We supply cabinets and fittings to people who run network and server racks. They need a surge-protected power strip that shares one mains outlet among their equipment and stands upright in the cabinet.

1. Nine earthed sockets to CEE 7/3, for CEE 7/7 plugs (pins 4.8 mm, 19 mm apart) and flat Europlugs. Angled plugs must fit in neighbouring sockets.
2. Supply 230 V, 50 Hz, 16 A continuous in total. Contacts may warm by no more than 45 K.
3. Each socket stays closed to a single probe and opens when both pins enter together, for no more than 20 N extra push.
4. A plug comes out with 4 to 54 N. Any socket withstands an 80 N push.
5. Surge protection between line, neutral and earth, able to divert a 10 kA pulse (8/20 µs). When it wears out it must disconnect itself and leave the equipment running.
6. Lamps show mains power, working protection and a sound earth.
7. A 2 m cord with a CEE 7/7 plug. It slips less than 2 mm under a 60 N pull.
8. It bolts with M6 screws to the hole row of one EIA-310 post (spacings 15.875, 15.875 and 12.7 mm, repeating), starting at any hole, and comes off from the front with a driver.
9. At most 700 mm long with its fixings, and 50 x 50 mm in section, cord and plugs aside. At most 1.1 kg with the cord.
10. Line, neutral and earthed metal stay 3 mm apart in air. Earth resistance from the cord plug to any earth contact or the outer metal is 0.1 ohm at most. Dry indoor use, IP20.
11. 50,000 a year. It sells in the lower middle of the market, so cost weighs heavily, though not above safety.
12. The maker builds electrical wiring accessories. Its presses take mouldings up to 150 mm long, and final assembly is by hand at a bench.

---

**What the strip has to withstand**

The current is 16 A in each live conductor. The worst push is 80 N at mid-length. The worst pull on one fixing comes from 54 N at the last socket. Someone may also poke a wire into a seam. These cases settle most of what follows.

**Fitting nine sockets into a 50 mm section**

1. **The sockets are turned 45 degrees.** The recesses for a socket's two earth contacts, with their walls, span 45.4 mm.
   - Across the strip, that does not fit the 42 mm inside the housing.
   - Along the strip, it overlaps the neighbour at 42.5 mm pitch, and an angled plug's cord runs into the next plug.
   - On the diagonal it fits. A cord then passes the next socket's centre at 42.5 x sin 45° = 30 mm, clear of a plug of 18 mm radius.

2. **Three blocks of three sockets.** One moulding for all nine would be 384 mm long, and the presses stop at 150 mm. Nine single sockets would need three times as many trays and rear covers, and would add seams. Each block takes 128 mm, so the pitch is 42.5 mm within a block and 43 mm across a seam.

3. **The length adds up to 570 mm.** The blocks take 384 mm, the surge module 84 mm, two blank covers 84 mm and three fillers 18 mm. One blank cover hides the cord's entry and the other the solder joints. The fillers close the space where the housing is earthed. Two 25 mm ears bring the total to 620 mm.

**A channel that holds its inserts without machining**

4. **The housing is extruded 6063-T6, 44.4 mm square, with 1.2 mm walls.** A closed tube would need nine large holes, or 450,000 a year. An open channel needs none, because the inserts slide in behind its lips. Folded 0.8 mm steel would weigh about 490 g against 285 g. That takes the strip just past the 1.1 kg limit before any shelves or screw points are added.

5. **One ridge on each side does three jobs.** Its front face, 19.7 mm deep, carries the inserts against a push. Its back face holds hooks and runners against a pull. Its bore takes the end screws. The lips lap the inserts by only 0.6 mm, so they alone should not hold a plug's pull. Only the fillers rely on them.

6. **Bending is slight.** 80 N x 599 mm / 4 = 12 Nm, on a section modulus of about 1,200 mm³, gives 10 MPa.

7. **Each insert is 0.15 mm short, 1.35 mm over nine.** The polycarbonate blocks and surge shell outgrow aluminium by about 45 x 10⁻⁶ x 468 mm x 40 K = 0.84 mm, and the ABS covers and fillers by 57 x 10⁻⁶ x 102 mm x 40 K = 0.23 mm, which makes 1.1 mm. The remainder, under 0.3 mm, must also take the length tolerances of nine mouldings and the saw cut. These are yet to be added up, and the end filler may have to be shorter. If all the play gathers in one seam beside the surge board or at the cord end of a socket block, the surge shell's end walls, or the trays' 5 mm laps, stand behind it. The last block's far seam has no lap, but the live rails end 7 mm short of it.

**Getting current past the pins**

8. **Two copper rails feed all the sockets.** Wiring 18 contacts singly would cost far more bench time. Each rail is 0.8 x 7 mm. 384 mm of it has 1.2 milliohm and loses 0.3 W at 16 A.

9. **The pin contacts are bronze jaws, 0.4 x 11 mm, spot-welded to the rails.** Their throat is under 3 mm, so a 4.8 mm pin spreads them. I estimate 15 N a leaf, still to be tested.

10. **The earth rail zigzags.** A straight 7 mm rail down the middle would pass 0.8 mm from the pins. Running diagonally through each socket, it keeps 3.6 mm.

11. **Earth touches first.** Phosphor bronze clips stand 29.5 mm apart and are spread to 32 mm by the plug, with about 6 N a side.

**Refusing a single probe**

12. **One shutter covers both pin holes.** Two separate flaps would each yield to one probe. Here two pins on two 48 degree ramps slide the shutter sideways. One pin tilts it on its round axle instead. Beyond 4.2 degrees its edge drops into a window of the tray and catches.

13. **The spring gives 0.5 N shut and 1.3 N open.** With friction of 0.3 on the ramps and in the guide, that asks for about 4 N of push.

**Surge parts that must wear out safely**

14. **Three 20 mm varistors join line, neutral and earth.** The two to earth share a gas discharge tube, so an aged disc cannot leak into the housing. Thermal fuses lie against the discs and take them off the mains when they heat. The sockets are fed ahead of the fuses and stay live. Discs of 25 mm would stand about 31 mm high, and there is 30 mm behind the board.

**Fixing to any hole of the post**

15. **The end plate and ear are one steel bracket, 1.5 mm thick.** Its 14.5 mm slots accept holes 590.5 to 607.5 mm apart. From any starting hole, the row offers one at 593.7 or 606.4 mm. The outer slots set the strip 15.9 mm to either side of the row, and keep the screw at the cord end clear of the cord.

**How each family is made**

- Housing: extruded, sawn, drilled and countersunk, then anodised with the earth spot masked. The screw bores are open along one side, so no hollow die is needed.
- Brackets: one die, with an extra punch for the cord hole, then powder coat with the screws' seats masked.
- Face parts: socket blocks and surge shell moulded in polycarbonate V0, blank covers and fillers in ABS V0, with draft on the walls behind the face. Only the shell and blank covers need slides, for their hooks. Polycarbonate cracks more easily than ABS round a tapping screw, so the 1.7 mm holes for the 2.2 mm screws are to be tested.
- Trays and rear covers: polycarbonate V0, because they touch live metal. Shutters: PA6 V0.
- Clips and jaws: stamped and bent on a multi-slide. The live rails are tinned with their jaws on.
- Bought: cord set, strain-relief bush, lamps, screws, insulating sheet, earth stud and its fittings, and the board's components.

**Assembly, face down on the bench**

1. Weld clips and jaws to their rails. Put sprung shutters into the trays, where the preload keeps them.
2. Lay down the blocks, then add earth rail, trays, live rails and rear covers. Drive twelve screws.
3. Solder and test the board, and press the earth stud into the housing.
4. Thread the cord through its bracket and snap in the bush.
5. Solder cord, board and rails together, leaving the earth core longest. Screw the board into its shell and set the blank covers. Stick the insulating sheet to the rear covers.
6. Slide the housing over the row and screw on the cord bracket.
7. Tighten the earth lug through the open face, slide in the fillers and screw on the end bracket.
8. Test earth, insulation and every socket.

**Check against the brief**

1. Nine sockets, angled plugs: met. Wide adapters still cover a neighbour. Flat Europlugs: their 4 mm pins pass the 5.5 mm holes and spread the jaws, but the body's fit between the guide lugs is to be tested.
2. 16 A, 45 K: to be tested. The current crosses the surge board's copper.
3. Shutters: push met, about 4 N of the 20 N allowed. Refusal of a single probe is to be tested.
4. Withdrawal: about 22 N by estimate, to be tested. 80 N push: under 2 MPa on the block's feet and about 10 MPa in the housing; the well's floor is to be tested.
5. Surge: missed, as a disc that fails short isn't yet cut off safely. The 10 kA pulse is to be tested. The discs should bear 10 kA once, but only about half of that repeatedly. They have thermal fuses but no overcurrent fuse. A shorted disc could start a fire, so each pole's feed to the discs needs a fuse that breaks the fault yet passes 10 kA; its rating and board space are to be worked out, and so is whether it blows before the outlet's breaker trips and stops the equipment.
6. Lamps: power and protection are to be tested with the board's finished circuit. The earth lamp shows only that an earth is there, not how good it is. It is fed from both poles ahead of the fuses, as behind them it would also go out when protection is lost. Each pole feeds it through 470 kilohm, so that a housing without earth passes on only about 230 V / 470 kilohm = 0.5 mA. Whether the lamp is bright enough on that is to be tested. Is a lamp that proves only the earth's presence enough for you?
7. Cord grip: to be tested. Cord length: missed, as about 0.2 m of the bought 2 m lies inside the strip. The set must be 2.2 m long to leave 2 m outside.
8. Post fixing: met from any hole with the outer slots. At the cord end, the bush and cord stand in front of the middle slot and hinder the driver.
9. Size: met, 620 x 44.4 x 44.9 mm against 700 x 50 x 50 mm. Mass: met, about 0.9 kg against 1.1 kg, as the board parts still to be drawn weigh far less than the difference.
10. Spacing: 3.1 mm from rail to housing at rest. Under a plug's push the rail comes slightly closer. Most of it lies behind 1.2 mm of polycarbonate. The 0.1 mm to spare is less than an extrusion's tolerance, so a 0.25 mm insulating sheet covers the open end and the two seams between the rear covers, where the rails would also lie open to the housing. Even with a rail pressed against the sheet, the way round its edge is 1.8 + 1.9 = 3.7 mm. Line and neutral come nearest at their jaws, 5.9 mm apart at rest. The board's tracks have yet to be laid out for 3 mm.
    - Earth: 2.2 m of cord and the rail come to about 34 milliohm. The joints are to be tested, including the brackets, which are earthed only through their screws. The heads would bear on powder coat, so it is masked off beneath them.
    - IP20: met, as no opening in the wells is over 8 mm wide, against a 12.5 mm probe, and the live jaws lie behind the shutters.
11. Cost: not costed. ABS would keep the socket blocks cheap, but it would fail a 125 °C ball-pressure test, and the blocks locate the earth parts. The trade asks for that test, so the blocks are polycarbonate, at a higher price. So is the surge shell, which holds the board and its 16 A tracks.
12. Mouldings: met, 128 mm at most.

The model that follows doesn't yet have the varistors, their gas discharge tube and thermal fuses, the disc fuses, the earth lamp's resistors, the board's tracks or the 2.2 m cord. Its release waits for them, for the open tests and for your answer on the earth lamp.

design.py (build123d, millimetres) builds the pieces and their assembly, and ends with product, the parts list, where each made piece names the folder of its shop programs. Its other words: bodies: what moves as one, the first standing still; joins: how the copies of a body hold; joints: a tree, each at 0 in the pose drawn; flexible: thin and springy; stops: copies that meet at the end of a range; springs: their two ends; cables: drawn only; order: each copy with the way it comes from, and how far; show: about six seconds of the product at work; stands: false if it is held, hung or bolted down; mounted: what a wall, door or bench holds; yearly: how many are made in a year; spec: the ratings, loads, sizes and flows of such a product; tools: tool points with their payload.

FILE: design.py
"""Rack power strip: nine Type F sockets with shutters, and a surge module, in an aluminium channel.

The pieces are drawn face down, as they lie on the bench: X along the strip, Y across it,
Z the depth behind the face. In a socket's own frame X joins the earth clips and Y the pins.
"""
from build123d import *


# Housing
SIDE, WALL = 44.4, 1.2
OPENING, LIP, LIP_CHAMFER = 40.5, 1.1, 1
GROOVES, GROOVE_W, GROOVE_H = (9.5, 12.5, 33, 35.5, 38.5, 41), 0.6, 0.2
PORT_Y, PORT_D, PORT_MOUTH = 19, 2.3, 1.4  # screw ports at half depth, section
SHELF_Y, SHELF_Z = 17, 19.7  # the ports' front faces carry the inserts

# Inserts, from the cord end
BLANK, SURGE, BLOCK, FILLERS = 42, 84, 128, (10, 3, 5)
SEAM, PLAY, SLIDE_PLAY, DRAFT = 0.15, 0.15, 0.3, 0.5
FACE_W, BODY_W = OPENING - 2 * PLAY, SIDE - 2 * (WALL + PLAY)
SHOULDER, PLATE, LEG, LEAD_IN = LIP + SLIDE_PLAY, 2.4, 1.7, 0.6
HOOK_Y, HOOK_Z, HOOK_H = SHELF_Y - SLIDE_PLAY, SIDE - SHELF_Z + SLIDE_PLAY, 3.5  # behind the screw ports
FIELD_H, BLANK_FIELD, SURGE_FIELD = 0.5, (36, 36), (81, 37)
SURGE_X = BLANK + SURGE / 2
BLANK_XS = (BLANK / 2, BLANK + SURGE + BLANK / 2)
SOCKETS_X = 2 * BLANK + SURGE
SOCKETS_END = SOCKETS_X + 3 * BLOCK
BLOCK_XS = [SOCKETS_X + (i + 0.5) * BLOCK for i in range(3)]
FILLER_XS = [SOCKETS_END + sum(FILLERS[:i]) + w / 2 for i, w in enumerate(FILLERS)]
LENGTH = SOCKETS_END + sum(FILLERS)

# Sockets: CEE 7/3 (DIN 49440), for pins of 4.8 x 19 at 19 centres
PITCH, TURN = 42.5, 135
WELLS = (-PITCH, 0, PITCH)
SOCKET_XS = [block + well for block in BLOCK_XS for well in WELLS]
WELL_D, WELL_H, PIN_PITCH, PIN_HOLE = 38.4, 17.5, 19, 5.5
GUIDE_Y, GUIDE_GAP, GUIDE_Z = 16.7, 5.6, 2.5  # guide lugs, with a groove for the plug's rib
GUIDE_BEVEL = 1.4  # it clears the 45 degree ends of a CEE 7/16 Europlug
CUP_D, CUP_Z, WELL_DRAFT = 41, 18.8, 0.7
WINDOW_X, WINDOW_L, WINDOW_W = 17.7, 7, 6.2  # recesses of the earth clip
PEG_D, PEG_HOLE = 1.6, 2.2
BOSS_D, PILOT_D, BOSS_Y, BOSS_SHIFT = 4.6, 1.7, 14.5, 11
# Screws on both sides of each outer well hold the rear cover and its rails down against a plug's push
BOSSES = [place for x in (-PITCH, PITCH) for place in ((x, -BOSS_Y), (x + BOSS_SHIFT, BOSS_Y))]
PIN_OFF = PIN_PITCH / 2 * 0.5**0.5

# Spring contacts: corners of half the strip's middle line, from the base outward
CLIP_T, CLIP_W = 0.6, 5.5  # the wide foot stands in the well's wall; only the tongue enters a plug's groove of 4
CLIP_LINE = [(19.2, 0), (19.2, -6.5), (14.6, -11.8), (17.6, -15.6)]  # 29.5 across; a plug spreads it to 32, with 6 N
TONGUE_W, TONGUE_R, TONGUE_TAPER = 2.5, 1, (-4.4, -5.9)
RIB_Z, RIB_L, RIB_W, RIB_H, RIB_R = -3.7, 2.2, 0.8, 0.4, 0.3
JAW_T, JAW_W = 0.4, 11  # 7 N a leaf on the 3.8 gauge of IEC 60884-1, 15 N on a pin of 4.8
JAW_LINE = [(1.2, 0), (4.1, -0.5), (1.5, -9.3), (2.7, -10.5)]  # throat 2.8; the heels stand off the rail and spring too

# Rails
EARTH_T, EARTH_W, EARTH_JOG = 0.8, 7, 7.5
RAIL_T, RAIL_W, RAIL_Z, RAIL_PEG, RAIL_HOLE = 0.8, 7, 39.3, 1.2, 1.6
TAG_X, TAG_H, TAG_HOLE_H = SOCKETS_X - 7, 7.5, 5  # solder tags, in the open before the first rear cover
TAIL_XS, TAIL_END, WIRE_HOLE = (SOCKETS_X - 15, SOCKETS_X - 11, SOCKETS_END + 2), 3, 1.8  # earth leads of board, cord and housing
EARTH_Z = CUP_Z + CLIP_T
EARTH_PATH = [(TAIL_XS[0] - TAIL_END, 0), (SOCKETS_X, 0),
              *[(x + s * EARTH_JOG, -s * EARTH_JOG) for x in SOCKET_XS for s in (-1, 1)],
              (SOCKETS_END, 0), (TAIL_XS[-1] + TAIL_END, 0)]
RAIL_END = SOCKET_XS[-1] + 14.5

# Shutters and their tray
THIN = 1.2
HEEL_X, TOE_X, SHUTTER_W, SHUTTER_H, STROKE = -2.7, 2.9, 24.4, 5.7, 5.7
RAMP_L, RAMP_W, HEEL_H, ARCH_H = 4.6, 6, 0.6, 2.5  # the ramps rise at 48 degrees
AXLE_D, TAIL_X, NOSE_X, STUB_L = 3, -4.7, 6.5, 2.5
SPRING_D, SPRING_WIRE, SPRING_L, SPRING_FREE = 3, 0.25, 11, 14.5
POCKET_W, TOOTH_GAP, ROCK_GAP = SHUTTER_W + 1.4, 0.5, 0.9  # it catches beyond 4.2 degrees of rock; one pin rocks it 7.5
TRAY_Z, SHUTTER_Z = EARTH_Z + EARTH_T, 26.1
POCKET_Z, SPRING_Z = SHUTTER_Z + ROCK_GAP, SHUTTER_Z - AXLE_D / 2
TRAY_BACK = POCKET_Z + THIN
TRAY_L, TRAY_W, TRAY_LAP = BLOCK - 0.4, BODY_W - 1, 5
COVER_W, COVER_Z, EAR_T = 24.8, RAIL_Z + RAIL_T, 2
FILM_X, FILM_END, FILM_W, FILM_T = TAG_X - 3, SOCKETS_X + 2 * BLOCK + 6, 24, 0.25  # from before the solder tags to past the covers' last seam

# Surge module
LAMP_X, LAMP_PITCH, LAMP_SINK, LAMP_HOLE = -28, 12.7, 7, 5.3
LAMP_Z, LEAD_PITCH, LEAD_HOLE = 8.9, 2.54, 0.9
BOARD_L, BOARD_W, BOARD_T, BOARD_Z = 79, 37, 1.6, 11.6
STACK_X, STACK_L, STACK_W, STACK_H = 10.2, 24.8, 21.5, 25  # varistors and thermal fuses
POST_XS, POST_D, SMALL_HOLE, PAD_HOLE = (-36, 36), 5, 2.4, 2.15
PADS = {"L in": (30, -13), "N in": (30, 13), "L out": (36, -13), "N out": (36, 13), "PE": (32.8, -3.2)}

# Brackets: slots for M6 at the 15.875 pitch of EIA-310 rack posts
SHEET, BEND_R, EAR, CORNER_R = 1.5, 1.5, 25, 2.5
SLOT_X, SLOT_L, SLOT_W, SLOT_PITCH = 14.5, 14.5, 7, 15.875
SCREW_HOLE = 3.2
BUSH_HOLE, BUSH_FLATS = 16, 14.1  # the bush's mounting hole of 15.9 x 14, before coating
BUSH_D, BUSH_H, CORD_D, CORE_D = 21, 7.5, 8.2, 2.9
PLUG_D, PLUG_L, PLUG_EARTH, PLUG_GROOVE = 36.5, 58, 32, 4
PLUG_X, PLUG_Y, PLUG_TURN = -135, -20, 28

# Earth bond, in the back behind the fillers
STUD_X, STUD_Y, STUD_D, STUD_L, STUD_HEAD = LENGTH - 7, 6, 4, 8, 5.5
WASHER_T, LUG_T, LUG_L = 0.5, 0.8, 16

LOW = (Align.CENTER, Align.CENTER, Align.MIN)
FROM_LEFT = (Align.MIN, Align.CENTER)


def socket(x, z=0):
    return Pos(x, 0, z) * Rot(Z=TURN)


def wells(z):
    """A plane in each socket of a block, at depth z."""
    return [Plane(socket(x, z)) for x in WELLS]


def make_housing():
    with BuildPart() as housing:
        with BuildSketch(Plane.YZ) as section:
            Rectangle(SIDE, SIDE, align=(Align.CENTER, Align.MIN))
            chamfer(section.vertices().group_by(Axis.Y)[0], LIP_CHAMFER)
            fillet(section.vertices().group_by(Axis.Y)[-1], 0.8)
            with Locations((0, (LIP + SIDE - WALL) / 2)):
                RectangleRounded(SIDE - 2 * WALL, SIDE - WALL - LIP, 0.3, mode=Mode.SUBTRACT)
            Rectangle(OPENING, 4 * LIP, mode=Mode.SUBTRACT)
            for s in (-1, 1):
                reach = SIDE / 2 - SHELF_Y
                with Locations((s * (SHELF_Y + reach / 2), SIDE / 2)):
                    RectangleRounded(reach, SIDE - 2 * SHELF_Z, 0.5)
                with Locations((s * PORT_Y, SIDE / 2)):
                    Circle(PORT_D / 2, mode=Mode.SUBTRACT)
                with Locations((s * SHELF_Y, SIDE / 2)):
                    Rectangle(2 * (PORT_Y - SHELF_Y), PORT_MOUTH, mode=Mode.SUBTRACT)
                with Locations([(s * SIDE / 2, z) for z in GROOVES]):
                    Rectangle(2 * GROOVE_H, GROOVE_W, mode=Mode.SUBTRACT)
        extrude(amount=LENGTH)
        with Locations((STUD_X, STUD_Y, SIDE)):
            CounterSinkHole(STUD_D / 2, STUD_HEAD / 2, 2 * WALL, 90)
    return housing.part


def make_bracket(cord=False):
    with BuildPart() as bracket:
        with BuildSketch(Plane.XZ) as section:
            Polygon((0, 0), (SHEET, 0), (SHEET, SIDE - SHEET), (EAR, SIDE - SHEET), (EAR, SIDE), (0, SIDE), align=None)
            fillet(section.vertices().sort_by_distance((SHEET, SIDE - SHEET))[0], BEND_R)
            fillet(section.vertices().sort_by_distance((0, SIDE))[0], BEND_R + SHEET)
        extrude(amount=SIDE / 2, both=True)
        fillet(bracket.edges().filter_by(Axis.X).group_by(Axis.Z)[0]
               + bracket.edges().filter_by(Axis.Z).group_by(Axis.X)[-1], CORNER_R)
        with BuildSketch(Plane.XY.offset(SIDE)):
            with Locations((SLOT_X, 0)), GridLocations(0, SLOT_PITCH, 1, 3):
                SlotOverall(SLOT_L, SLOT_W)
        extrude(amount=-SHEET, mode=Mode.SUBTRACT)
        with BuildSketch(Plane.YZ.shift_origin((0, 0, SIDE / 2))):
            if cord:
                Circle(BUSH_HOLE / 2)
                Rectangle(BUSH_FLATS, BUSH_HOLE, mode=Mode.INTERSECT)
            with GridLocations(2 * PORT_Y, 0, 2, 1):
                Circle(SCREW_HOLE / 2)
        extrude(amount=SHEET, mode=Mode.SUBTRACT)
    return bracket.part


def make_cord_bracket():
    return make_bracket(cord=True)


def make_insert(length):
    """A channel that slides behind the housing's lips and stands on its shelves; also the plain filler."""
    with BuildPart() as insert:
        Box(length - SEAM, FACE_W, SHOULDER, align=LOW)
        with BuildSketch(Plane.XY.offset(SHOULDER)):
            chamfer(Rectangle(length - SEAM, BODY_W).vertices(), LEAD_IN)
        extrude(amount=SHELF_Z - SHOULDER, taper=DRAFT)
        with BuildSketch(Plane.YZ.shift_origin((0, 0, PLATE))) as hollow:
            Trapezoid(BODY_W - 2 * LEG + 0.3, SHELF_Z, 90 + DRAFT, align=(Align.CENTER, Align.MIN))
            fillet(hollow.vertices().group_by(Axis.Y)[0], 0.8)
        extrude(amount=length, both=True, mode=Mode.SUBTRACT)
    return insert.part


def make_hook_wall():
    """A cross wall that hooks behind both screw ports, so that a cover stays in when the lips spread"""
    with BuildPart() as wall:
        with BuildSketch(Plane.XY.offset(PLATE)):
            Rectangle(LEG, TRAY_W)
        extrude(amount=HOOK_Z + HOOK_H - PLATE, taper=DRAFT)
        with Locations((0, 0, SHELF_Z)), GridLocations(0, SIDE, 1, 2):
            Box(LEG, SIDE - 2 * HOOK_Y, HOOK_Z - SHELF_Z, align=LOW, mode=Mode.SUBTRACT)
    return wall.part


def make_blank_cover():
    with BuildPart() as cover:
        add(make_hook_wall())
        with BuildSketch(Plane.XY.offset(PLATE)):  # a way for the cores
            Rectangle(2 * LEG, 20)
        extrude(amount=HOOK_Z + HOOK_H, taper=-DRAFT, mode=Mode.SUBTRACT)
        add(make_insert(BLANK))
        with BuildSketch():
            RectangleRounded(*BLANK_FIELD, 0.5)
        extrude(amount=-FIELD_H)
    return cover.part


def make_surge_shell():
    with BuildPart() as shell:
        add(make_insert(SURGE))
        with GridLocations(SURGE - LEG - 0.5, 0, 2, 1):  # end walls shut the board off from the seams
            add(make_hook_wall())
        with BuildSketch():
            RectangleRounded(*SURGE_FIELD, 1.5)
        extrude(amount=-FIELD_H)
        with Locations(Pos(LAMP_X, 0, -FIELD_H) * Rot(X=180)), GridLocations(0, LAMP_PITCH, 1, 3):
            CounterSinkHole(LAMP_HOLE / 2, LAMP_SINK / 2, PLATE + FIELD_H, 72)
        with Locations([(x, 0, PLATE) for x in POST_XS]):  # posts for the board
            Cone(POST_D / 2, POST_D / 2 - 0.1, BOARD_Z - PLATE, align=LOW)
            Cone(PILOT_D / 2 - 0.09, PILOT_D / 2, BOARD_Z - PLATE, align=LOW, mode=Mode.SUBTRACT)
    return shell.part


def make_well():
    """The room for a plug, with the guide lugs left standing."""
    with BuildPart() as well:
        with BuildSketch():
            Circle(WELL_D / 2)
        extrude(amount=WELL_H, taper=WELL_DRAFT)
        with BuildSketch(Plane.XY.offset(GUIDE_Z)):
            with GridLocations(GUIDE_GAP + 10, 2 * GUIDE_Y + 10, 2, 2):
                chamfer(Rectangle(10, 10).vertices(), GUIDE_BEVEL)
        extrude(amount=WELL_H, mode=Mode.SUBTRACT)
        lugs = well.faces().filter_by(GeomType.PLANE).filter_by(Plane.XY, reverse=True)
        draft(lugs, Plane.XY.offset(GUIDE_Z), WELL_DRAFT)
    return well.part


def make_recess():
    """The room of an earth clip's arm: open to the well, and through its floor to the back."""
    with BuildPart() as recess:
        with BuildSketch(Plane.XY.offset(PLATE)):
            with Locations((WINDOW_X, 0)):
                Rectangle(WINDOW_L, WINDOW_W)
        extrude(amount=CUP_Z)
        draft(recess.faces().filter_by(Plane.XY, reverse=True), Plane.XY.offset(PLATE), -DRAFT)
    return recess.part


def make_socket_block():
    """A face plate with three cups behind it."""
    well, recess = make_well(), make_recess()
    with BuildPart() as block:
        Box(BLOCK - SEAM, FACE_W, SHOULDER, align=LOW)
        with BuildSketch(Plane.XY.offset(SHOULDER)):
            chamfer(Rectangle(BLOCK - SEAM, BODY_W).vertices(), LEAD_IN)
        extrude(amount=PLATE - SHOULDER)
        with BuildSketch(*wells(PLATE)):
            Circle(CUP_D / 2)
        extrude(amount=CUP_Z - PLATE, taper=WELL_DRAFT)
        with BuildSketch(*wells(PLATE)):  # walls round the clip's recesses
            RectangleRounded(2 * WINDOW_X + WINDOW_L + 3, WINDOW_W + 3, THIN)
        extrude(amount=CUP_Z - PLATE, taper=DRAFT)
        with Locations([socket(x) for x in WELLS]):
            add(well, mode=Mode.SUBTRACT)
            with PolarLocations(0, 2):
                add(recess, mode=Mode.SUBTRACT)
        with BuildSketch(*wells(WELL_H)):
            with GridLocations(0, PIN_PITCH, 1, 2):
                Circle(PIN_HOLE / 2)
        extrude(amount=CUP_Z - WELL_H, mode=Mode.SUBTRACT)
        with BuildSketch(*wells(CUP_Z)):  # pegs that place the earth clips and their rail
            Circle(PEG_D / 2)
        extrude(amount=TRAY_Z - CUP_Z)
        with BuildSketch(Plane.XY.offset(CUP_Z)):  # feet, which take a plug's push to the screw ports
            with GridLocations(PITCH, 2 * (SHELF_Y + 1.5), 3, 2):
                SlotOverall(11, 2.2)
        extrude(amount=SHELF_Z - CUP_Z, taper=5)
        with Locations([(x, y, CUP_Z) for x, y in BOSSES]):  # bosses for the rear cover's screws
            Cone(BOSS_D / 2, BOSS_D / 2 - 0.08, TRAY_BACK - CUP_Z, align=LOW)
            Cone(PILOT_D / 2 - 0.08, PILOT_D / 2, TRAY_BACK - CUP_Z, align=LOW, mode=Mode.SUBTRACT)
        chamfer(block.edges().group_by(Axis.Z)[-1].group_by(SortBy.RADIUS)[-1], 0.4)  # they lead the tray on
    return block.part


def make_spring_strip(half, thickness, width):
    """A symmetric strip, bent along a middle line with inner radii of twice its thickness; its base lies on Z = 0."""
    with BuildPart() as strip:
        with BuildSketch(Plane.XZ.shift_origin((0, 0, thickness / 2))):
            with BuildLine(mode=Mode.PRIVATE) as middle:
                FilletPolyline([(-x, z) for x, z in half[::-1]] + half, radius=2.5 * thickness)
            for side in (Side.LEFT, Side.RIGHT):
                add(Face(middle.wire().offset_2d(thickness / 2, side=side)))
        extrude(amount=width / 2, both=True)
    return strip.part


def make_earth_clip():
    leg, tip = Pos(CLIP_LINE[0][0], 0, RIB_Z + CLIP_T / 2) * Rot(Y=-90), CLIP_LINE[-1][1]
    with BuildPart() as clip:
        add(make_spring_strip(CLIP_LINE, CLIP_T, CLIP_W))
        with BuildSketch(Plane.YZ.shift_origin((0, 0, CLIP_T / 2))):  # the arms narrow to lead-in tongues
            edge = [(CLIP_W / 2, TONGUE_TAPER[0]), (TONGUE_W / 2, TONGUE_TAPER[1]), (TONGUE_W / 2, tip - 1), (CLIP_W, tip - 1)]
            Polygon(*edge[::-1], align=None)
            mirror(about=Plane.YZ)
        extrude(amount=WELL_D, both=True, mode=Mode.SUBTRACT)
        fillet(clip.edges().filter_by(lambda e: abs(e.length - CLIP_T) < 0.01).group_by(Axis.Z)[0], TONGUE_R)
        for z, mode in ((CLIP_T / 2, Mode.ADD), (-CLIP_T / 2, Mode.SUBTRACT)):  # a rib is embossed in each arm
            for arm in (leg, Rot(Z=180) * leg):
                with BuildSketch(Plane(arm).offset(z)):
                    RectangleRounded(RIB_L + 2 * RIB_H, RIB_W + 2 * RIB_H, RIB_R + RIB_H)
                extrude(amount=RIB_H, taper=45, mode=mode)
        Hole(PEG_HOLE / 2, CLIP_T)
    return clip.part


def make_pin_jaw():
    return make_spring_strip(JAW_LINE, JAW_T, JAW_W)


def make_earth_rail():
    """It zigzags through the middle of each clip, clear of the plugs' pins and the shutters' ramps."""
    with BuildPart() as rail:
        with BuildSketch():
            with BuildLine(mode=Mode.PRIVATE) as middle:
                FilletPolyline(EARTH_PATH, radius=EARTH_W / 2 + 1)
            for side in (Side.LEFT, Side.RIGHT):
                add(Face(middle.wire().offset_2d(EARTH_W / 2, side=side)))
            with Locations([(x, 0) for x in TAIL_XS]):
                Circle(WIRE_HOLE / 2, mode=Mode.SUBTRACT)
            with Locations([(x, 0) for x in SOCKET_XS]):
                Circle(PEG_HOLE / 2, mode=Mode.SUBTRACT)
        extrude(amount=EARTH_T)
    return rail.part


def make_live_rail():
    with BuildPart() as rail:
        with BuildSketch(Plane.XZ) as section:
            inside, top = TAG_X + RAIL_T, RAIL_T - TAG_H
            Polygon((TAG_X, top), (inside, top), (inside, 0), (RAIL_END, 0), (RAIL_END, RAIL_T), (TAG_X, RAIL_T), align=None)
            fillet(section.vertices().sort_by_distance((inside, 0))[0], RAIL_T)
            fillet(section.vertices().sort_by_distance((TAG_X, RAIL_T))[0], 2 * RAIL_T)
        extrude(amount=RAIL_W / 2, both=True)
        with Locations([(x, 0) for x in BLOCK_XS]):
            Hole(RAIL_HOLE / 2, RAIL_T)
        with Locations(Pos(TAG_X, 0, RAIL_T - TAG_HOLE_H) * Rot(Y=90)):
            Hole(WIRE_HOLE / 2, RAIL_T)
    return rail.part


def make_shutter():
    """Two pins on the two ramps drive it along +X; one pin alone rocks it into a window of the tray, where it catches."""
    bridge, radius = SHUTTER_W - 2 * RAMP_W, AXLE_D / 2
    with BuildPart() as shutter:
        with BuildSketch(Plane.XY.shift_origin((HEEL_X, 0, 0))):
            Rectangle(TOE_X - HEEL_X, SHUTTER_W, align=FROM_LEFT)
        extrude(amount=-SHUTTER_H, taper=DRAFT)
        with BuildSketch(*[Plane.XZ.offset(s * (SHUTTER_W - RAMP_W) / 2) for s in (-1, 1)]):
            Polygon((HEEL_X, -SHUTTER_H), (HEEL_X + RAMP_L, -SHUTTER_H), (HEEL_X, -HEEL_H), align=None)
            Polygon((HEEL_X, -HEEL_H), (HEEL_X + HEEL_H / 2, 0), (HEEL_X, 0), align=None)  # a bevel lets a sleeved pin out
        extrude(amount=RAMP_W / 2, both=True, mode=Mode.SUBTRACT)
        with BuildSketch(Plane.YZ):  # room to rock under the earth rail and over the tray's guide
            with Locations((0, -SHUTTER_H)):
                Rectangle(bridge, 0.8)
            with GridLocations((bridge + AXLE_D) / 2, 0, 2, 1):
                Rectangle((bridge - AXLE_D) / 2, 2 * ARCH_H)
            Rectangle(bridge, AXLE_D)
        extrude(amount=TOE_X, both=True, mode=Mode.SUBTRACT)
        with Locations(Pos(TAIL_X, 0, -radius) * Rot(Y=90)):  # the axle on which it rocks never leaves its guide
            Cylinder(radius, NOSE_X - TAIL_X, align=LOW)
        with Locations(Pos(NOSE_X, 0, -radius) * Rot(Y=90)):  # a stub grips the spring's end coil
            Cone(SPRING_D / 2 - SPRING_WIRE + 0.02, 1, STUB_L, align=LOW)
    return shutter.part


def make_shutter_spring():
    with BuildPart() as spring:
        with BuildSketch():
            Circle(SPRING_D / 2)
            Circle(SPRING_D / 2 - SPRING_WIRE, mode=Mode.SUBTRACT)
        extrude(amount=SPRING_L)
    return spring.part

def make_pocket(wall):
    """The plan of the room in which a shutter slides."""
    with BuildSketch() as pocket:
        with Locations((HEEL_X - PLAY - wall, 0)):
            Rectangle(TOE_X + STROKE - HEEL_X + PLAY + 2 * wall, POCKET_W + 2 * wall, align=FROM_LEFT)
        fillet(pocket.vertices(), wall + 0.3)
    return pocket.sketch


def make_guide(wall):
    """The plan of the channel for a shutter's axle and spring."""
    with BuildSketch() as guide:
        with Locations((TAIL_X - wall, 0)):
            Rectangle(NOSE_X + SPRING_L - TAIL_X + 2 * wall, AXLE_D + 2 * (PLAY + wall), align=FROM_LEFT)
    return guide.sketch

def make_shutter_tray():
    """It lies between a block and its rear cover, and keeps the earth rail apart from the live ones."""
    wall = THIN + 0.1
    with BuildPart() as tray:
        with BuildSketch(Plane.XY.offset(POCKET_Z)):  # it laps behind the face's seam, which would lead a wire to the rails
            with Locations((-TRAY_LAP, 0)):
                Rectangle(TRAY_L, TRAY_W)
            with Locations(BOSSES):
                Circle(BOSS_D / 2 + 0.05, mode=Mode.SUBTRACT)
        extrude(amount=THIN)
        with BuildSketch(Plane.XY.offset(POCKET_Z)):  # runners, which take a plug's pull to the screw ports
            with Locations((-TRAY_LAP, 0)), GridLocations(0, 2 * PORT_Y, 1, 2):
                SlotOverall(TRAY_L - 4, 1.4)
        extrude(amount=HOOK_Z - POCKET_Z)
        with BuildSketch(*wells(POCKET_Z)):
            add([make_pocket(wall), make_guide(wall)])
        extrude(amount=TRAY_Z - POCKET_Z, taper=DRAFT)
        with BuildSketch(*wells(POCKET_Z)):
            add(make_pocket(0))
        extrude(amount=TRAY_Z - POCKET_Z, taper=-DRAFT, mode=Mode.SUBTRACT)
        with BuildSketch(*wells(POCKET_Z)):  # the guide runs on through the pocket, just higher than the axle's middle
            add(make_guide(THIN))
        extrude(amount=SPRING_Z - 0.3 - POCKET_Z, taper=DRAFT)
        with BuildSketch(*wells(SHUTTER_Z)):
            add(make_guide(0))
        extrude(amount=TRAY_Z - SHUTTER_Z, taper=-DRAFT, mode=Mode.SUBTRACT)
        with BuildSketch(*wells(POCKET_Z)):  # windows for the pins; the far edge of each is the tooth for a rocked shutter
            with Locations((HEEL_X - PLAY, 0)), GridLocations(0, POCKET_W - RAMP_W - 1, 1, 2):
                RectangleRounded(TOE_X + TOOTH_GAP - HEEL_X + PLAY, RAMP_W + 1, 0.3, align=FROM_LEFT)
        extrude(amount=THIN, mode=Mode.SUBTRACT)
        with BuildSketch(Plane.XY.offset(TRAY_BACK)):  # blades hold the rails down on both sides of each jaw
            with Locations([(x + s * PIN_OFF, s * PIN_OFF) for x in WELLS for s in (-1, 1)]):
                with GridLocations(2 * PIN_OFF, 0, 2, 1):
                    Rectangle(1.5, RAIL_W - 1)
        extrude(amount=RAIL_Z - TRAY_BACK, taper=DRAFT)
        with BuildSketch(Plane.XY.offset(RAIL_Z)):  # pegs on the middle blades place the rails
            with GridLocations(0, 2 * PIN_OFF, 1, 2):
                Circle(RAIL_PEG / 2)
        extrude(amount=RAIL_T - 0.1)
    return tray.part


def make_channels():
    """The rooms of the line and the neutral rail, open at the ends."""
    width = (COVER_W - 3 * THIN) / 2
    with BuildPart() as channels:
        with BuildSketch(Plane.XY.offset(TRAY_BACK)):
            with GridLocations(0, width + THIN, 1, 2):
                Rectangle(TRAY_L + 2, width)
        extrude(amount=COVER_Z - TRAY_BACK, taper=DRAFT)
        fillet(channels.edges().filter_by(Axis.X).group_by(Axis.Z)[-1], 0.4)
    return channels.part


def make_rear_cover():
    with BuildPart() as cover:
        with BuildSketch(Plane.XY.offset(TRAY_BACK)):
            Rectangle(TRAY_L, COVER_W)
        extrude(amount=COVER_Z + THIN - TRAY_BACK, taper=DRAFT)
        with BuildSketch(Plane.XY.offset(TRAY_BACK)):  # screw ears
            with Locations(BOSSES):
                RectangleRounded(8, 7, 1.5)
                Circle(SMALL_HOLE / 2, mode=Mode.SUBTRACT)
        extrude(amount=EAR_T)
        add(make_channels(), mode=Mode.SUBTRACT)
    return cover.part


def make_surge_board():
    with BuildPart() as board:
        with BuildSketch():
            Rectangle(BOARD_L, BOARD_W)
            with Locations([(x, 0) for x in POST_XS]):
                Circle(SMALL_HOLE / 2, mode=Mode.SUBTRACT)
            with Locations(*PADS.values()):
                Circle(PAD_HOLE / 2, mode=Mode.SUBTRACT)
            with Locations((LAMP_X, 0)), GridLocations(0, LAMP_PITCH, 1, 3), GridLocations(0, LEAD_PITCH, 1, 2):
                Circle(LEAD_HOLE / 2, mode=Mode.SUBTRACT)
        extrude(amount=BOARD_T)
    return board.part


# Bought parts

def make_lamp():
    with BuildPart() as lamp:
        with Locations((0, 0, 1)):
            Cylinder(2.5, 7.6, align=LOW)
        fillet(lamp.edges().sort_by(Axis.Z)[-1], 2.49)
        Cylinder(2.9, 1, align=LOW)
        with BuildSketch():  # leads, cropped 1 behind the board
            with GridLocations(0, LEAD_PITCH, 1, 2):
                Rectangle(0.5, 0.5)
        extrude(amount=LAMP_Z - BOARD_Z - BOARD_T - 1)
    return lamp.part


def make_sleeve():
    """Tape, wound on cold: it binds the varistors tight against the thermal fuses between them."""
    with BuildPart() as sleeve:
        with BuildSketch():
            RectangleRounded(STACK_L + 0.6, STACK_W + 0.6, 0.6)
            RectangleRounded(STACK_L, STACK_W, 0.3, mode=Mode.SUBTRACT)
        extrude(amount=STACK_H)
    return sleeve.part


def make_insulating_sheet():
    """Film on the rear covers' backs, where their ends and seams leave the live rails open to the housing."""
    with BuildPart() as sheet:
        Box(FILM_END - FILM_X, FILM_W, FILM_T, align=LOW)
    return sheet.part


def make_tapping_screw(d, length):
    head_d, head_h = 1.9 * d, 0.83 * d
    with BuildPart() as screw:
        with BuildSketch(Plane.XZ) as half:
            Polygon((0, -length), (0.1 * d, -length), (d / 2, 0.8 * d - length), (d / 2, 0),
                    (head_d / 2, 0), (head_d / 2, head_h), (0, head_h), align=None)
            fillet(half.vertices().sort_by_distance((head_d / 2, head_h))[0], 0.4 * d)
        revolve()
        with BuildSketch(Plane.XY.offset(head_h)):
            RegularPolygon(0.42 * d, 6)
        extrude(amount=-head_h / 2, mode=Mode.SUBTRACT)
    return screw.part


def make_bush():
    """Strain-relief bush: its keeper pinches the cord as the barb snaps through the bracket."""
    with BuildPart() as bush:
        Cylinder(BUSH_D / 2, BUSH_H, align=LOW)
        fillet(bush.edges().sort_by(Axis.Z)[-1], 1.5)
        with Locations((0, BUSH_D / 2, 0)):
            Box(BUSH_D, 2 * (BUSH_D / 2 - BUSH_HOLE / 2 - 0.5), 3 * BUSH_H, mode=Mode.SUBTRACT)
        with Locations((0, BUSH_D / 4, BUSH_H)):  # the keeper lies lower
            Box(CORD_D, BUSH_D / 2, 4, mode=Mode.SUBTRACT)
        with BuildSketch(Plane.XZ):  # neck and barb
            neck, catch = BUSH_HOLE / 2 - 0.1, -SHEET - 0.2
            Polygon((0, -8), (neck - 0.5, -8), (neck + 0.6, catch), (neck, catch), (neck, 0), (0, 0), align=None)
        revolve()
        with BuildSketch():  # flats against twist
            with GridLocations(BUSH_FLATS - 0.2 + 4, 0, 2, 1):
                Rectangle(4, BUSH_D)
        extrude(amount=-8, mode=Mode.SUBTRACT)
        Hole(CORD_D / 2)
    return bush.part


def make_plug():
    """CEE 7/7, moulded on the cord; it points along +Z."""
    with BuildPart() as plug:
        with BuildSketch(Plane.XZ) as half:
            Polygon((0, 0), (5.5, 0), (7, 20), (PLUG_D / 2, 32), (PLUG_D / 2, PLUG_L), (0, PLUG_L), align=None)
            fillet(half.vertices().filter_by_position(Axis.Y, 10, 40), 10)
        revolve()
        with BuildSketch(Plane.XY.offset(PLUG_L)):  # flats for the guide lugs, with a rib on each
            with GridLocations(13.5, 42, 2, 2):
                Rectangle(10, 10)
            with GridLocations(PLUG_EARTH - 1 + 5, 0, 2, 1):  # grooves of the earth strips
                Rectangle(5, PLUG_GROOVE)
            with Locations((10, 0)):  # the hole for a Type E earth pin
                Circle(PIN_HOLE / 2)
        extrude(amount=-18, mode=Mode.SUBTRACT)
    return plug.part


def make_plug_strip():
    with BuildPart() as strip:
        Box(0.5, PLUG_GROOVE, 18, align=(Align.MAX, Align.CENTER, Align.MAX))
    return strip.part


def make_plug_pin():
    with BuildPart() as pin:
        Cylinder(2.4, 19, align=LOW)
        fillet(pin.edges().sort_by(Axis.Z)[-1], 2)
    return pin.part


def make_stud():
    """The nut draws its flush head against the housing; the knurl under the head, which keeps it from turning, is left plain"""
    with BuildPart() as stud:
        Cylinder(STUD_D / 2, STUD_L, align=LOW)
        chamfer(stud.edges().sort_by(Axis.Z)[-1], 0.45)
        Cone(STUD_HEAD / 2, STUD_D / 2, (STUD_HEAD - STUD_D) / 2, align=LOW)
    return stud.part


def make_toothed_washer():
    with BuildPart() as washer:
        with BuildSketch():
            Circle(4)
            Circle(2.15, mode=Mode.SUBTRACT)
            with PolarLocations(4, 8):
                Rectangle(2, 0.8, mode=Mode.SUBTRACT)
        extrude(amount=WASHER_T)
    return washer.part


def make_ring_lug():
    with BuildPart() as lug:
        with BuildSketch():
            Circle(4)
            Rectangle(LUG_L, 4, align=FROM_LEFT)
            Circle(2.15, mode=Mode.SUBTRACT)
        extrude(amount=LUG_T)
        with BuildSketch(Plane.YZ.offset(LUG_L)):
            with Locations((0, 2.5)):
                Circle(2.5)
        extrude(amount=-7)
    return lug.part


def make_nut():
    with BuildPart() as nut:
        with BuildSketch():
            RegularPolygon(3.5, 6, major_radius=False)
            Circle(STUD_D / 2, mode=Mode.SUBTRACT)
        extrude(amount=3.2)
    return nut.part


FACE = Location(Plane((0, 0, SIDE / 2), x_dir=(1, 0, 0), z_dir=(0, 1, 0)))


def at(x=0, y=0, z=0):
    return FACE * Pos(x, y, z)


def point(x, y, z):
    return list(at(x, y, z).position)


def in_socket(x, along, z):
    return list((FACE * socket(x, z) * Pos(along, 0)).position)


def copies(name, count):
    return [f"{name}-{i + 1}" for i in range(count)]


def lead(colour, *points):
    """A core of 1.5 mm2 through (place, heading) pairs."""
    return {"d": CORE_D, "finish": f"{colour} plastic",
            "through": [["frame", point(*place), [way[0], way[2], -way[1]]] for place, way in points]}


def pad(name, z=BOARD_Z + BOARD_T):
    return SURGE_X + PADS[name][0], PADS[name][1], z


ALONG, BACK, ACROSS, IN, OUT = (1, 0, 0), (-1, 0, 0), (0, 1, 0), (0, 0, 1), (0, 0, -1)
SLIDE = list(Vector(in_socket(0, 1, 0)) - Vector(in_socket(0, 0, 0)))
LUG_Z, TAG_Z = SIDE - WALL - WASHER_T, RAIL_Z + RAIL_T - TAG_HOLE_H
SHEATH_X, LANE_Y, LANE_Z = 10, 16.5, 38
LUG_END = (STUD_X, STUD_Y - LUG_L, LUG_Z - 2.5)
LAMPS = ["Earth lamp", "Protection lamp", "Power lamp"]
CORD_SET = "CEE 7/7 mains plug 16 A 250 V on 2 m of H05VV-F 3G1.5"
FILLER_NAMES = ["Wide filler", "Narrow filler", "End filler"]
CLIPS, SHUTTERS, SPRINGS = copies("Earth clip", 9), copies("Shutter", 9), copies("Shutter spring", 9)
JAWS, BLACK, FRONT, REAR = copies("Pin jaw", 18), "#262628 plastic", [0, -1, 0], [0, 1, 0]

product = {
    "name": "Rack power strip, nine Type F sockets with surge protection",
    "yearly": 50000,
    "pieces": {
        "Housing": {"folder": "housing", "material": "aluminium 6063-T6", "finish": "anodised aluminium"},
        "Cord bracket": {"folder": "cord_bracket", "material": "steel DC01", "finish": "black paint"},
        "End bracket": {"folder": "end_bracket", "material": "steel DC01", "finish": "black paint"},
        "Blank cover": {"folder": "blank_cover", "material": "ABS V0", "finish": BLACK},
        "Surge shell": {"folder": "surge_shell", "material": "PC V0", "finish": BLACK},
        "Socket block": {"folder": "socket_block", "material": "PC V0", "finish": BLACK},
        **{name: {"folder": name.lower().replace(" ", "_"), "material": "ABS V0", "finish": BLACK} for name in FILLER_NAMES},
        "Shutter tray": {"folder": "shutter_tray", "material": "PC V0", "finish": BLACK},
        "Rear cover": {"folder": "rear_cover", "material": "PC V0", "finish": BLACK},
        "Shutter": {"folder": "shutter", "material": "PA6 V0", "finish": "#c0182a plastic"},
        "Shutter spring": {"folder": "shutter_spring", "material": "stainless steel 304", "finish": "stainless steel"},
        "Earth clip": {"folder": "earth_clip", "material": "phosphor bronze", "finish": "bronze", "flexible": True},
        "Pin jaw": {"folder": "pin_jaw", "material": "phosphor bronze", "finish": "tin", "flexible": True},
        "Earth rail": {"folder": "earth_rail", "material": "brass C260", "finish": "brass"},
        "Live rail": {"folder": "live_rail", "material": "copper", "finish": "tin"},
        "Surge board": {"folder": "surge_board", "material": "FR4", "finish": "green plastic"},
        **{name: {"bought": f"{colour} LED lamp 5 mm, 2 mA", "finish": f"{colour} plastic", "grams": 0.3}
           for name, colour in zip(LAMPS, ("yellow", "green", "red"))},
        "Varistor sleeve": {"bought": "self-adhesive glass-cloth tape 25 wide, two turns", "finish": "white plastic", "grams": 0.8},
        "Insulating sheet": {"bought": "self-adhesive polycarbonate film V0, 0.25 thick and 24 wide, cut to 272", "material": "PC V0", "finish": BLACK},
        "Bracket screw": {"bought": "TAPPING 2.9x9.5", "finish": "blackened steel"},  # they also earth the brackets
        "Cover screw": {"bought": "TAPPING 2.2x9.5"},
        "Board screw": {"bought": "TAPPING 2.2x9.5"},
        "Earth stud": {"bought": "flush-head press-in stud M4 x 8, knurled under the head", "material": "cold-heading steel C10C", "finish": "zinc steel",
                       "threads": [{"male": True, "d": STUD_D, "pitch": 0.7, "from": [0, 0, 2], "to": [0, 0, STUD_L]}]},
        "Toothed washer": {"bought": "toothed lock washer DIN 6797 A4.3", "material": "spring steel", "finish": "zinc steel"},
        "Earth lug": {"bought": "crimp ring terminal M4, 1.5 mm2", "material": "copper", "finish": "tin"},
        "Earth nut": {"bought": "ISO4032 M4"},
        "Cord bush": {"bought": "snap-in strain-relief bush, cord grommet and clamp for 8.2 mm", "material": "PA6", "finish": BLACK},
        "Mains plug": {"bought": CORD_SET, "material": "PVC", "finish": BLACK, "grams": 255},
        "Plug pin": {"bought": CORD_SET, "material": "brass C260", "finish": "nickel", "grams": 3},
        "Plug earth strip": {"bought": CORD_SET, "material": "brass C260", "finish": "nickel", "grams": 0.3},
    },
    "bodies": {"frame": ["Housing-1"], **{f"shutter {i + 1}": [name] for i, name in enumerate(SHUTTERS)}},
    "joins": [
        *[[clip, "Earth rail-1", "weld"] for clip in CLIPS],  # a spot 8 to each side of the peg
        *[[jaw, f"Live rail-{i // 9 + 1}", "weld"] for i, jaw in enumerate(JAWS)],  # two spots through the foot, in a nest
        *[[f"{name}-1", "Surge board-1", "solder"] for name in LAMPS],
        ["Varistor sleeve-1", "Surge board-1", "glue"],  # a bead of silicone at its foot
        *[["Insulating sheet-1", name, "glue"] for name in copies("Rear cover", 3)],  # its own adhesive
        ["Earth stud-1", "Housing-1", "press"],
        ["Cord bush-1", "Cord bracket-1", "snap"],
    ],
    "joints": [{"name": f"shutter {i + 1}", "type": "slide", "on": "frame", "moves": f"shutter {i + 1}",
                "at": in_socket(x, 0, SPRING_Z), "axis": SLIDE, "range": [0, STROKE]} for i, x in enumerate(SOCKET_XS)],
    "stops": [{"joint": f"shutter {i + 1}", "at": end, "between": [name, f"Shutter tray-{i // 3 + 1}"]}
              for i, name in enumerate(SHUTTERS) for end in (0, STROKE)],
    "springs": [{"copy": SPRINGS[i], "from": ["frame", in_socket(x, NOSE_X + SPRING_L, SPRING_Z)],
                 "to": [f"shutter {i + 1}", in_socket(x, NOSE_X, SPRING_Z)]} for i, x in enumerate(SOCKET_XS)],
    "cables": [
        {"d": CORD_D, "finish": "black plastic", "through": [
            ["frame", [PLUG_X, PLUG_Y, PLUG_D / 2], list(Vector(1, 0).rotate(Axis.Z, PLUG_TURN))],
            ["frame", point(-12, 0, SIDE / 2), ALONG],
            ["frame", point(SHEATH_X, 0, SIDE / 2), ALONG]]},
        *[lead(colour, ((SHEATH_X, 2 * s, SIDE / 2 - 1), ALONG), ((BLANK_XS[0], 5 * s, 27), (1, s / 2, 0.5)),
               ((BLANK, s * LANE_Y, 32), ALONG), ((SURGE_X + 18, s * LANE_Y, 32), ALONG), (pad(f"{pole} in"), OUT))
          for colour, pole, s in (("brown", "L", -1), ("blue", "N", 1))],
        *[lead(colour, (pad(f"{pole} out"), IN), (pad(f"{pole} out", 25), IN),
               ((BLANK + SURGE + 4, s * 11, TAG_Z), ALONG), ((TAG_X, s * PIN_OFF, TAG_Z), ALONG))
          for colour, pole, s in (("brown", "L", -1), ("blue", "N", 1))],
        # The cord's earth core lies in a slack wave, so that it is the last to tear.
        lead("#9acd32", ((SHEATH_X, 0, SIDE / 2 + 2), ALONG), ((BLANK - 8, -4, 36), ALONG), ((BLANK + 12, -8, LANE_Z), ALONG),
             ((BLANK + 34, LANE_Y, LANE_Z), ALONG), ((SURGE_X + 30, LANE_Y, LANE_Z), ALONG),
             ((BLANK_XS[1], 1, 39.5), ALONG), ((TAIL_XS[1], 0, 28), OUT), ((TAIL_XS[1], 0, TRAY_Z), OUT)),
        lead("#9acd32", (pad("PE"), IN), (pad("PE", 25), IN), ((BLANK + SURGE, 0, 33), ALONG), ((TAIL_XS[0], 0, TRAY_Z), OUT)),
        lead("#9acd32", ((TAIL_XS[2], 0, TRAY_Z), IN), ((STUD_X - 4, -10, 29), (0, -1, 0)), ((STUD_X, -17, 35), IN), (LUG_END, ACROSS)),
    ],
    "order": [
        {"group": "earth", "steps": [{"put": ["Earth rail-1"]}, {"put": CLIPS, "from": FRONT, "travel": 10}]},
        *[{"group": pole, "steps": [{"put": [f"Live rail-{i + 1}"]}, {"put": JAWS[9 * i:9 * i + 9], "from": FRONT, "travel": 10}]}
          for i, pole in enumerate(("line", "neutral"))],
        *[{"group": f"sprung shutter {i + 1}", "steps": [{"put": [SHUTTERS[i]]}, {"put": [SPRINGS[i]], "from": SLIDE, "travel": 10}]}
          for i in range(9)],
        # The springs' preload keeps the shutters in a tray while it is turned over.
        *[{"group": f"tray {i + 1}", "steps": [
            {"put": [f"Shutter tray-{i + 1}"]},
            *[{"put": [f"@sprung shutter {3 * i + k + 1}"], "from": FRONT, "travel": 10} for k in range(3)]]} for i in range(3)],
        # The blocks lie face down, and each layer goes onto pegs or bosses that are in sight.
        {"group": "sockets", "steps": [
            {"put": ["Socket block-1"]},
            *[{"put": [f"Socket block-{i}"], "from": REAR, "travel": 30} for i in (2, 3)],
            *[{"put": [f"@{name}"], "from": REAR, "travel": 25} for name in ("earth", "tray 1", "tray 2", "tray 3", "line", "neutral")],
            {"put": copies("Rear cover", 3), "from": REAR, "travel": 20},
            {"put": copies("Cover screw", 3 * len(BOSSES)), "from": REAR, "travel": 25}]},
        {"group": "lit board", "steps": [
            {"put": ["Surge board-1"]},
            {"put": [f"{name}-1" for name in LAMPS], "from": FRONT, "travel": 10},
            {"put": ["Varistor sleeve-1"], "from": REAR, "travel": 30}]},
        {"group": "channel", "steps": [{"put": ["Housing-1"]}, {"put": ["Earth stud-1"], "from": REAR, "travel": 15}]},
        # The cord is threaded through its bracket and clamped; then its cores are soldered to the open board and the rails.
        {"put": ["Mains plug-1", *copies("Plug pin", 2), *copies("Plug earth strip", 2)]},
        {"put": ["Cord bracket-1"], "from": ALONG, "travel": 20},
        {"put": ["Cord bush-1"], "from": BACK, "travel": 20},
        {"put": ["@lit board"], "from": FRONT, "travel": 50},
        {"put": ["@sockets"], "from": FRONT, "travel": 50},
        {"put": ["Surge shell-1"], "from": FRONT, "travel": 40},
        {"put": copies("Board screw", 2), "from": REAR, "travel": 40},
        {"put": copies("Blank cover", 2), "from": FRONT, "travel": 40},
        {"put": ["Insulating sheet-1"], "from": REAR, "travel": 20},  # after soldering, as it overhangs the tags
        {"put": ["@channel"], "from": ALONG, "travel": LENGTH},
        {"put": ["Bracket screw-1", "Bracket screw-2"], "from": BACK, "travel": 20},
        *[{"put": [name], "from": FRONT, "travel": 50} for name in ("Toothed washer-1", "Earth lug-1", "Earth nut-1")],
        *[{"put": [f"{name}-1"], "from": ALONG, "travel": 30} for name in FILLER_NAMES],
        {"put": ["End bracket-1"], "from": ALONG, "travel": 20},
        {"put": ["Bracket screw-3", "Bracket screw-4"], "from": ALONG, "travel": 20},
    ],
    "show": [
        {"light": True, "seconds": 1.5},
        *[{"move": {f"shutter {3 * block + i + 1}": STROKE for i in range(3)}, "seconds": 1} for block in range(3)],
        {"move": {f"shutter {i + 1}": 0 for i in range(9)}, "seconds": 1.5},
    ],
    "stands": False,
    "mounted": ["Cord bracket-1", "End bracket-1"],
    "spec": {
        "size": [LENGTH + 2 * EAR, SIDE + FIELD_H, SIDE],  # the strip alone; cord and plug lie beyond it
        "grams": 920, "volts": 230, "watts": 3600, "ip": 20,
        "mates": [["Socket block-1", "CEE 7/3"], ["Mains plug-1", "CEE 7/7"]],
        "swap": {"pull": FRONT, "grip": "Housing-1", "tools": True},
        "amps": {"Live rail-1": 16, "Live rail-2": 16},
        "live": {name: 230 for name in ["Live rail-1", "Live rail-2", *JAWS]},
        "loads": [
            {"on": "Socket block-2", "newtons": 80, "way": REAR},  # a plug pushed home
            {"on": "Socket block-2", "newtons": 54, "way": FRONT},  # a plug pulled out
            {"on": "Cord bush-1", "newtons": 60, "way": BACK}],
    },
}

if __name__ == "__main__":
    blank, block, tray, cover = make_blank_cover(), make_socket_block(), make_shutter_tray(), make_rear_cover()
    clip, jaw, rail, shutter, spring = make_earth_clip(), make_pin_jaw(), make_live_rail(), make_shutter(), make_shutter_spring()
    lamp, screw, small_screw = make_lamp(), make_tapping_screw(2.9, 9.5), make_tapping_screw(2.2, 9.5)
    flip, to_left, to_right = Rot(X=180), Rot(Y=-90), Rot(Y=90)
    pin, plug_strip = make_plug_pin(), make_plug_strip()
    plug_place = Pos(PLUG_X, PLUG_Y, PLUG_D / 2) * Rot(Z=PLUG_TURN) * to_left

    assembly = Compound(children=[
        at() * make_housing(),  # Housing-1
        at() * Rot(Z=180) * make_cord_bracket(),  # Cord bracket-1
        at(LENGTH) * make_bracket(),  # End bracket-1
        *[at(x, y, SIDE / 2) * way * screw for x, way in ((-SHEET, to_left), (LENGTH + SHEET, to_right)) for y in (-PORT_Y, PORT_Y)],  # Bracket screw
        *[at(x) * blank for x in BLANK_XS],  # Blank cover
        at(SURGE_X) * make_surge_shell(),  # Surge shell-1
        at(SURGE_X, 0, BOARD_Z) * make_surge_board(),  # Surge board-1
        at(SURGE_X + STACK_X, 0, BOARD_Z + BOARD_T) * make_sleeve(),  # Varistor sleeve-1
        *[at(SURGE_X + x, 0, BOARD_Z + BOARD_T) * small_screw for x in POST_XS],  # Board screw
        at(SURGE_X + LAMP_X, -LAMP_PITCH, LAMP_Z) * flip * lamp,  # Earth lamp-1
        at(SURGE_X + LAMP_X, 0, LAMP_Z) * flip * lamp,  # Protection lamp-1
        at(SURGE_X + LAMP_X, LAMP_PITCH, LAMP_Z) * flip * lamp,  # Power lamp-1
        *[at(x) * block for x in BLOCK_XS],  # Socket block
        *[at(x) * tray for x in BLOCK_XS],  # Shutter tray
        *[at(x) * cover for x in BLOCK_XS],  # Rear cover
        at((FILM_X + FILM_END) / 2, 0, COVER_Z + THIN) * make_insulating_sheet(),  # Insulating sheet-1
        *[at(x + dx, y, TRAY_BACK + EAR_T) * small_screw for x in BLOCK_XS for dx, y in BOSSES],  # Cover screw
        *[FACE * socket(x, CUP_Z) * clip for x in SOCKET_XS],  # Earth clip
        at(z=EARTH_Z) * make_earth_rail(),  # Earth rail-1
        *[at(0, s * PIN_OFF, RAIL_Z) * rail for s in (-1, 1)],  # Live rail
        *[at(x + s * PIN_OFF, s * PIN_OFF, RAIL_Z - JAW_T) * Rot(Z=90) * jaw for s in (-1, 1) for x in SOCKET_XS],  # Pin jaw
        *[FACE * socket(x, SHUTTER_Z) * shutter for x in SOCKET_XS],  # Shutter
        *[FACE * socket(x, SPRING_Z) * Pos(NOSE_X, 0) * to_right * spring for x in SOCKET_XS],  # Shutter spring
        at(FILLER_XS[0]) * make_insert(FILLERS[0]),  # Wide filler-1
        at(FILLER_XS[1]) * make_insert(FILLERS[1]),  # Narrow filler-1
        at(FILLER_XS[2]) * make_insert(FILLERS[2]),  # End filler-1
        at(STUD_X, STUD_Y, SIDE) * flip * make_stud(),  # Earth stud-1
        at(STUD_X, STUD_Y, SIDE - WALL) * flip * make_toothed_washer(),  # Toothed washer-1
        at(STUD_X, STUD_Y, LUG_Z) * Rot(Z=-90) * flip * make_ring_lug(),  # Earth lug-1
        at(STUD_X, STUD_Y, LUG_Z - LUG_T) * flip * make_nut(),  # Earth nut-1
        at(-SHEET, 0, SIDE / 2) * to_left * Rot(Z=-90) * make_bush(),  # Cord bush-1
        plug_place * make_plug(),  # Mains plug-1
        *[plug_place * Pos(0, s * PIN_PITCH / 2, PLUG_L) * pin for s in (-1, 1)],  # Plug pin
        *[plug_place * Rot(Z=turn) * Pos(PLUG_EARTH / 2, 0, PLUG_L) * plug_strip for turn in (0, 180)],  # Plug earth strip
    ])
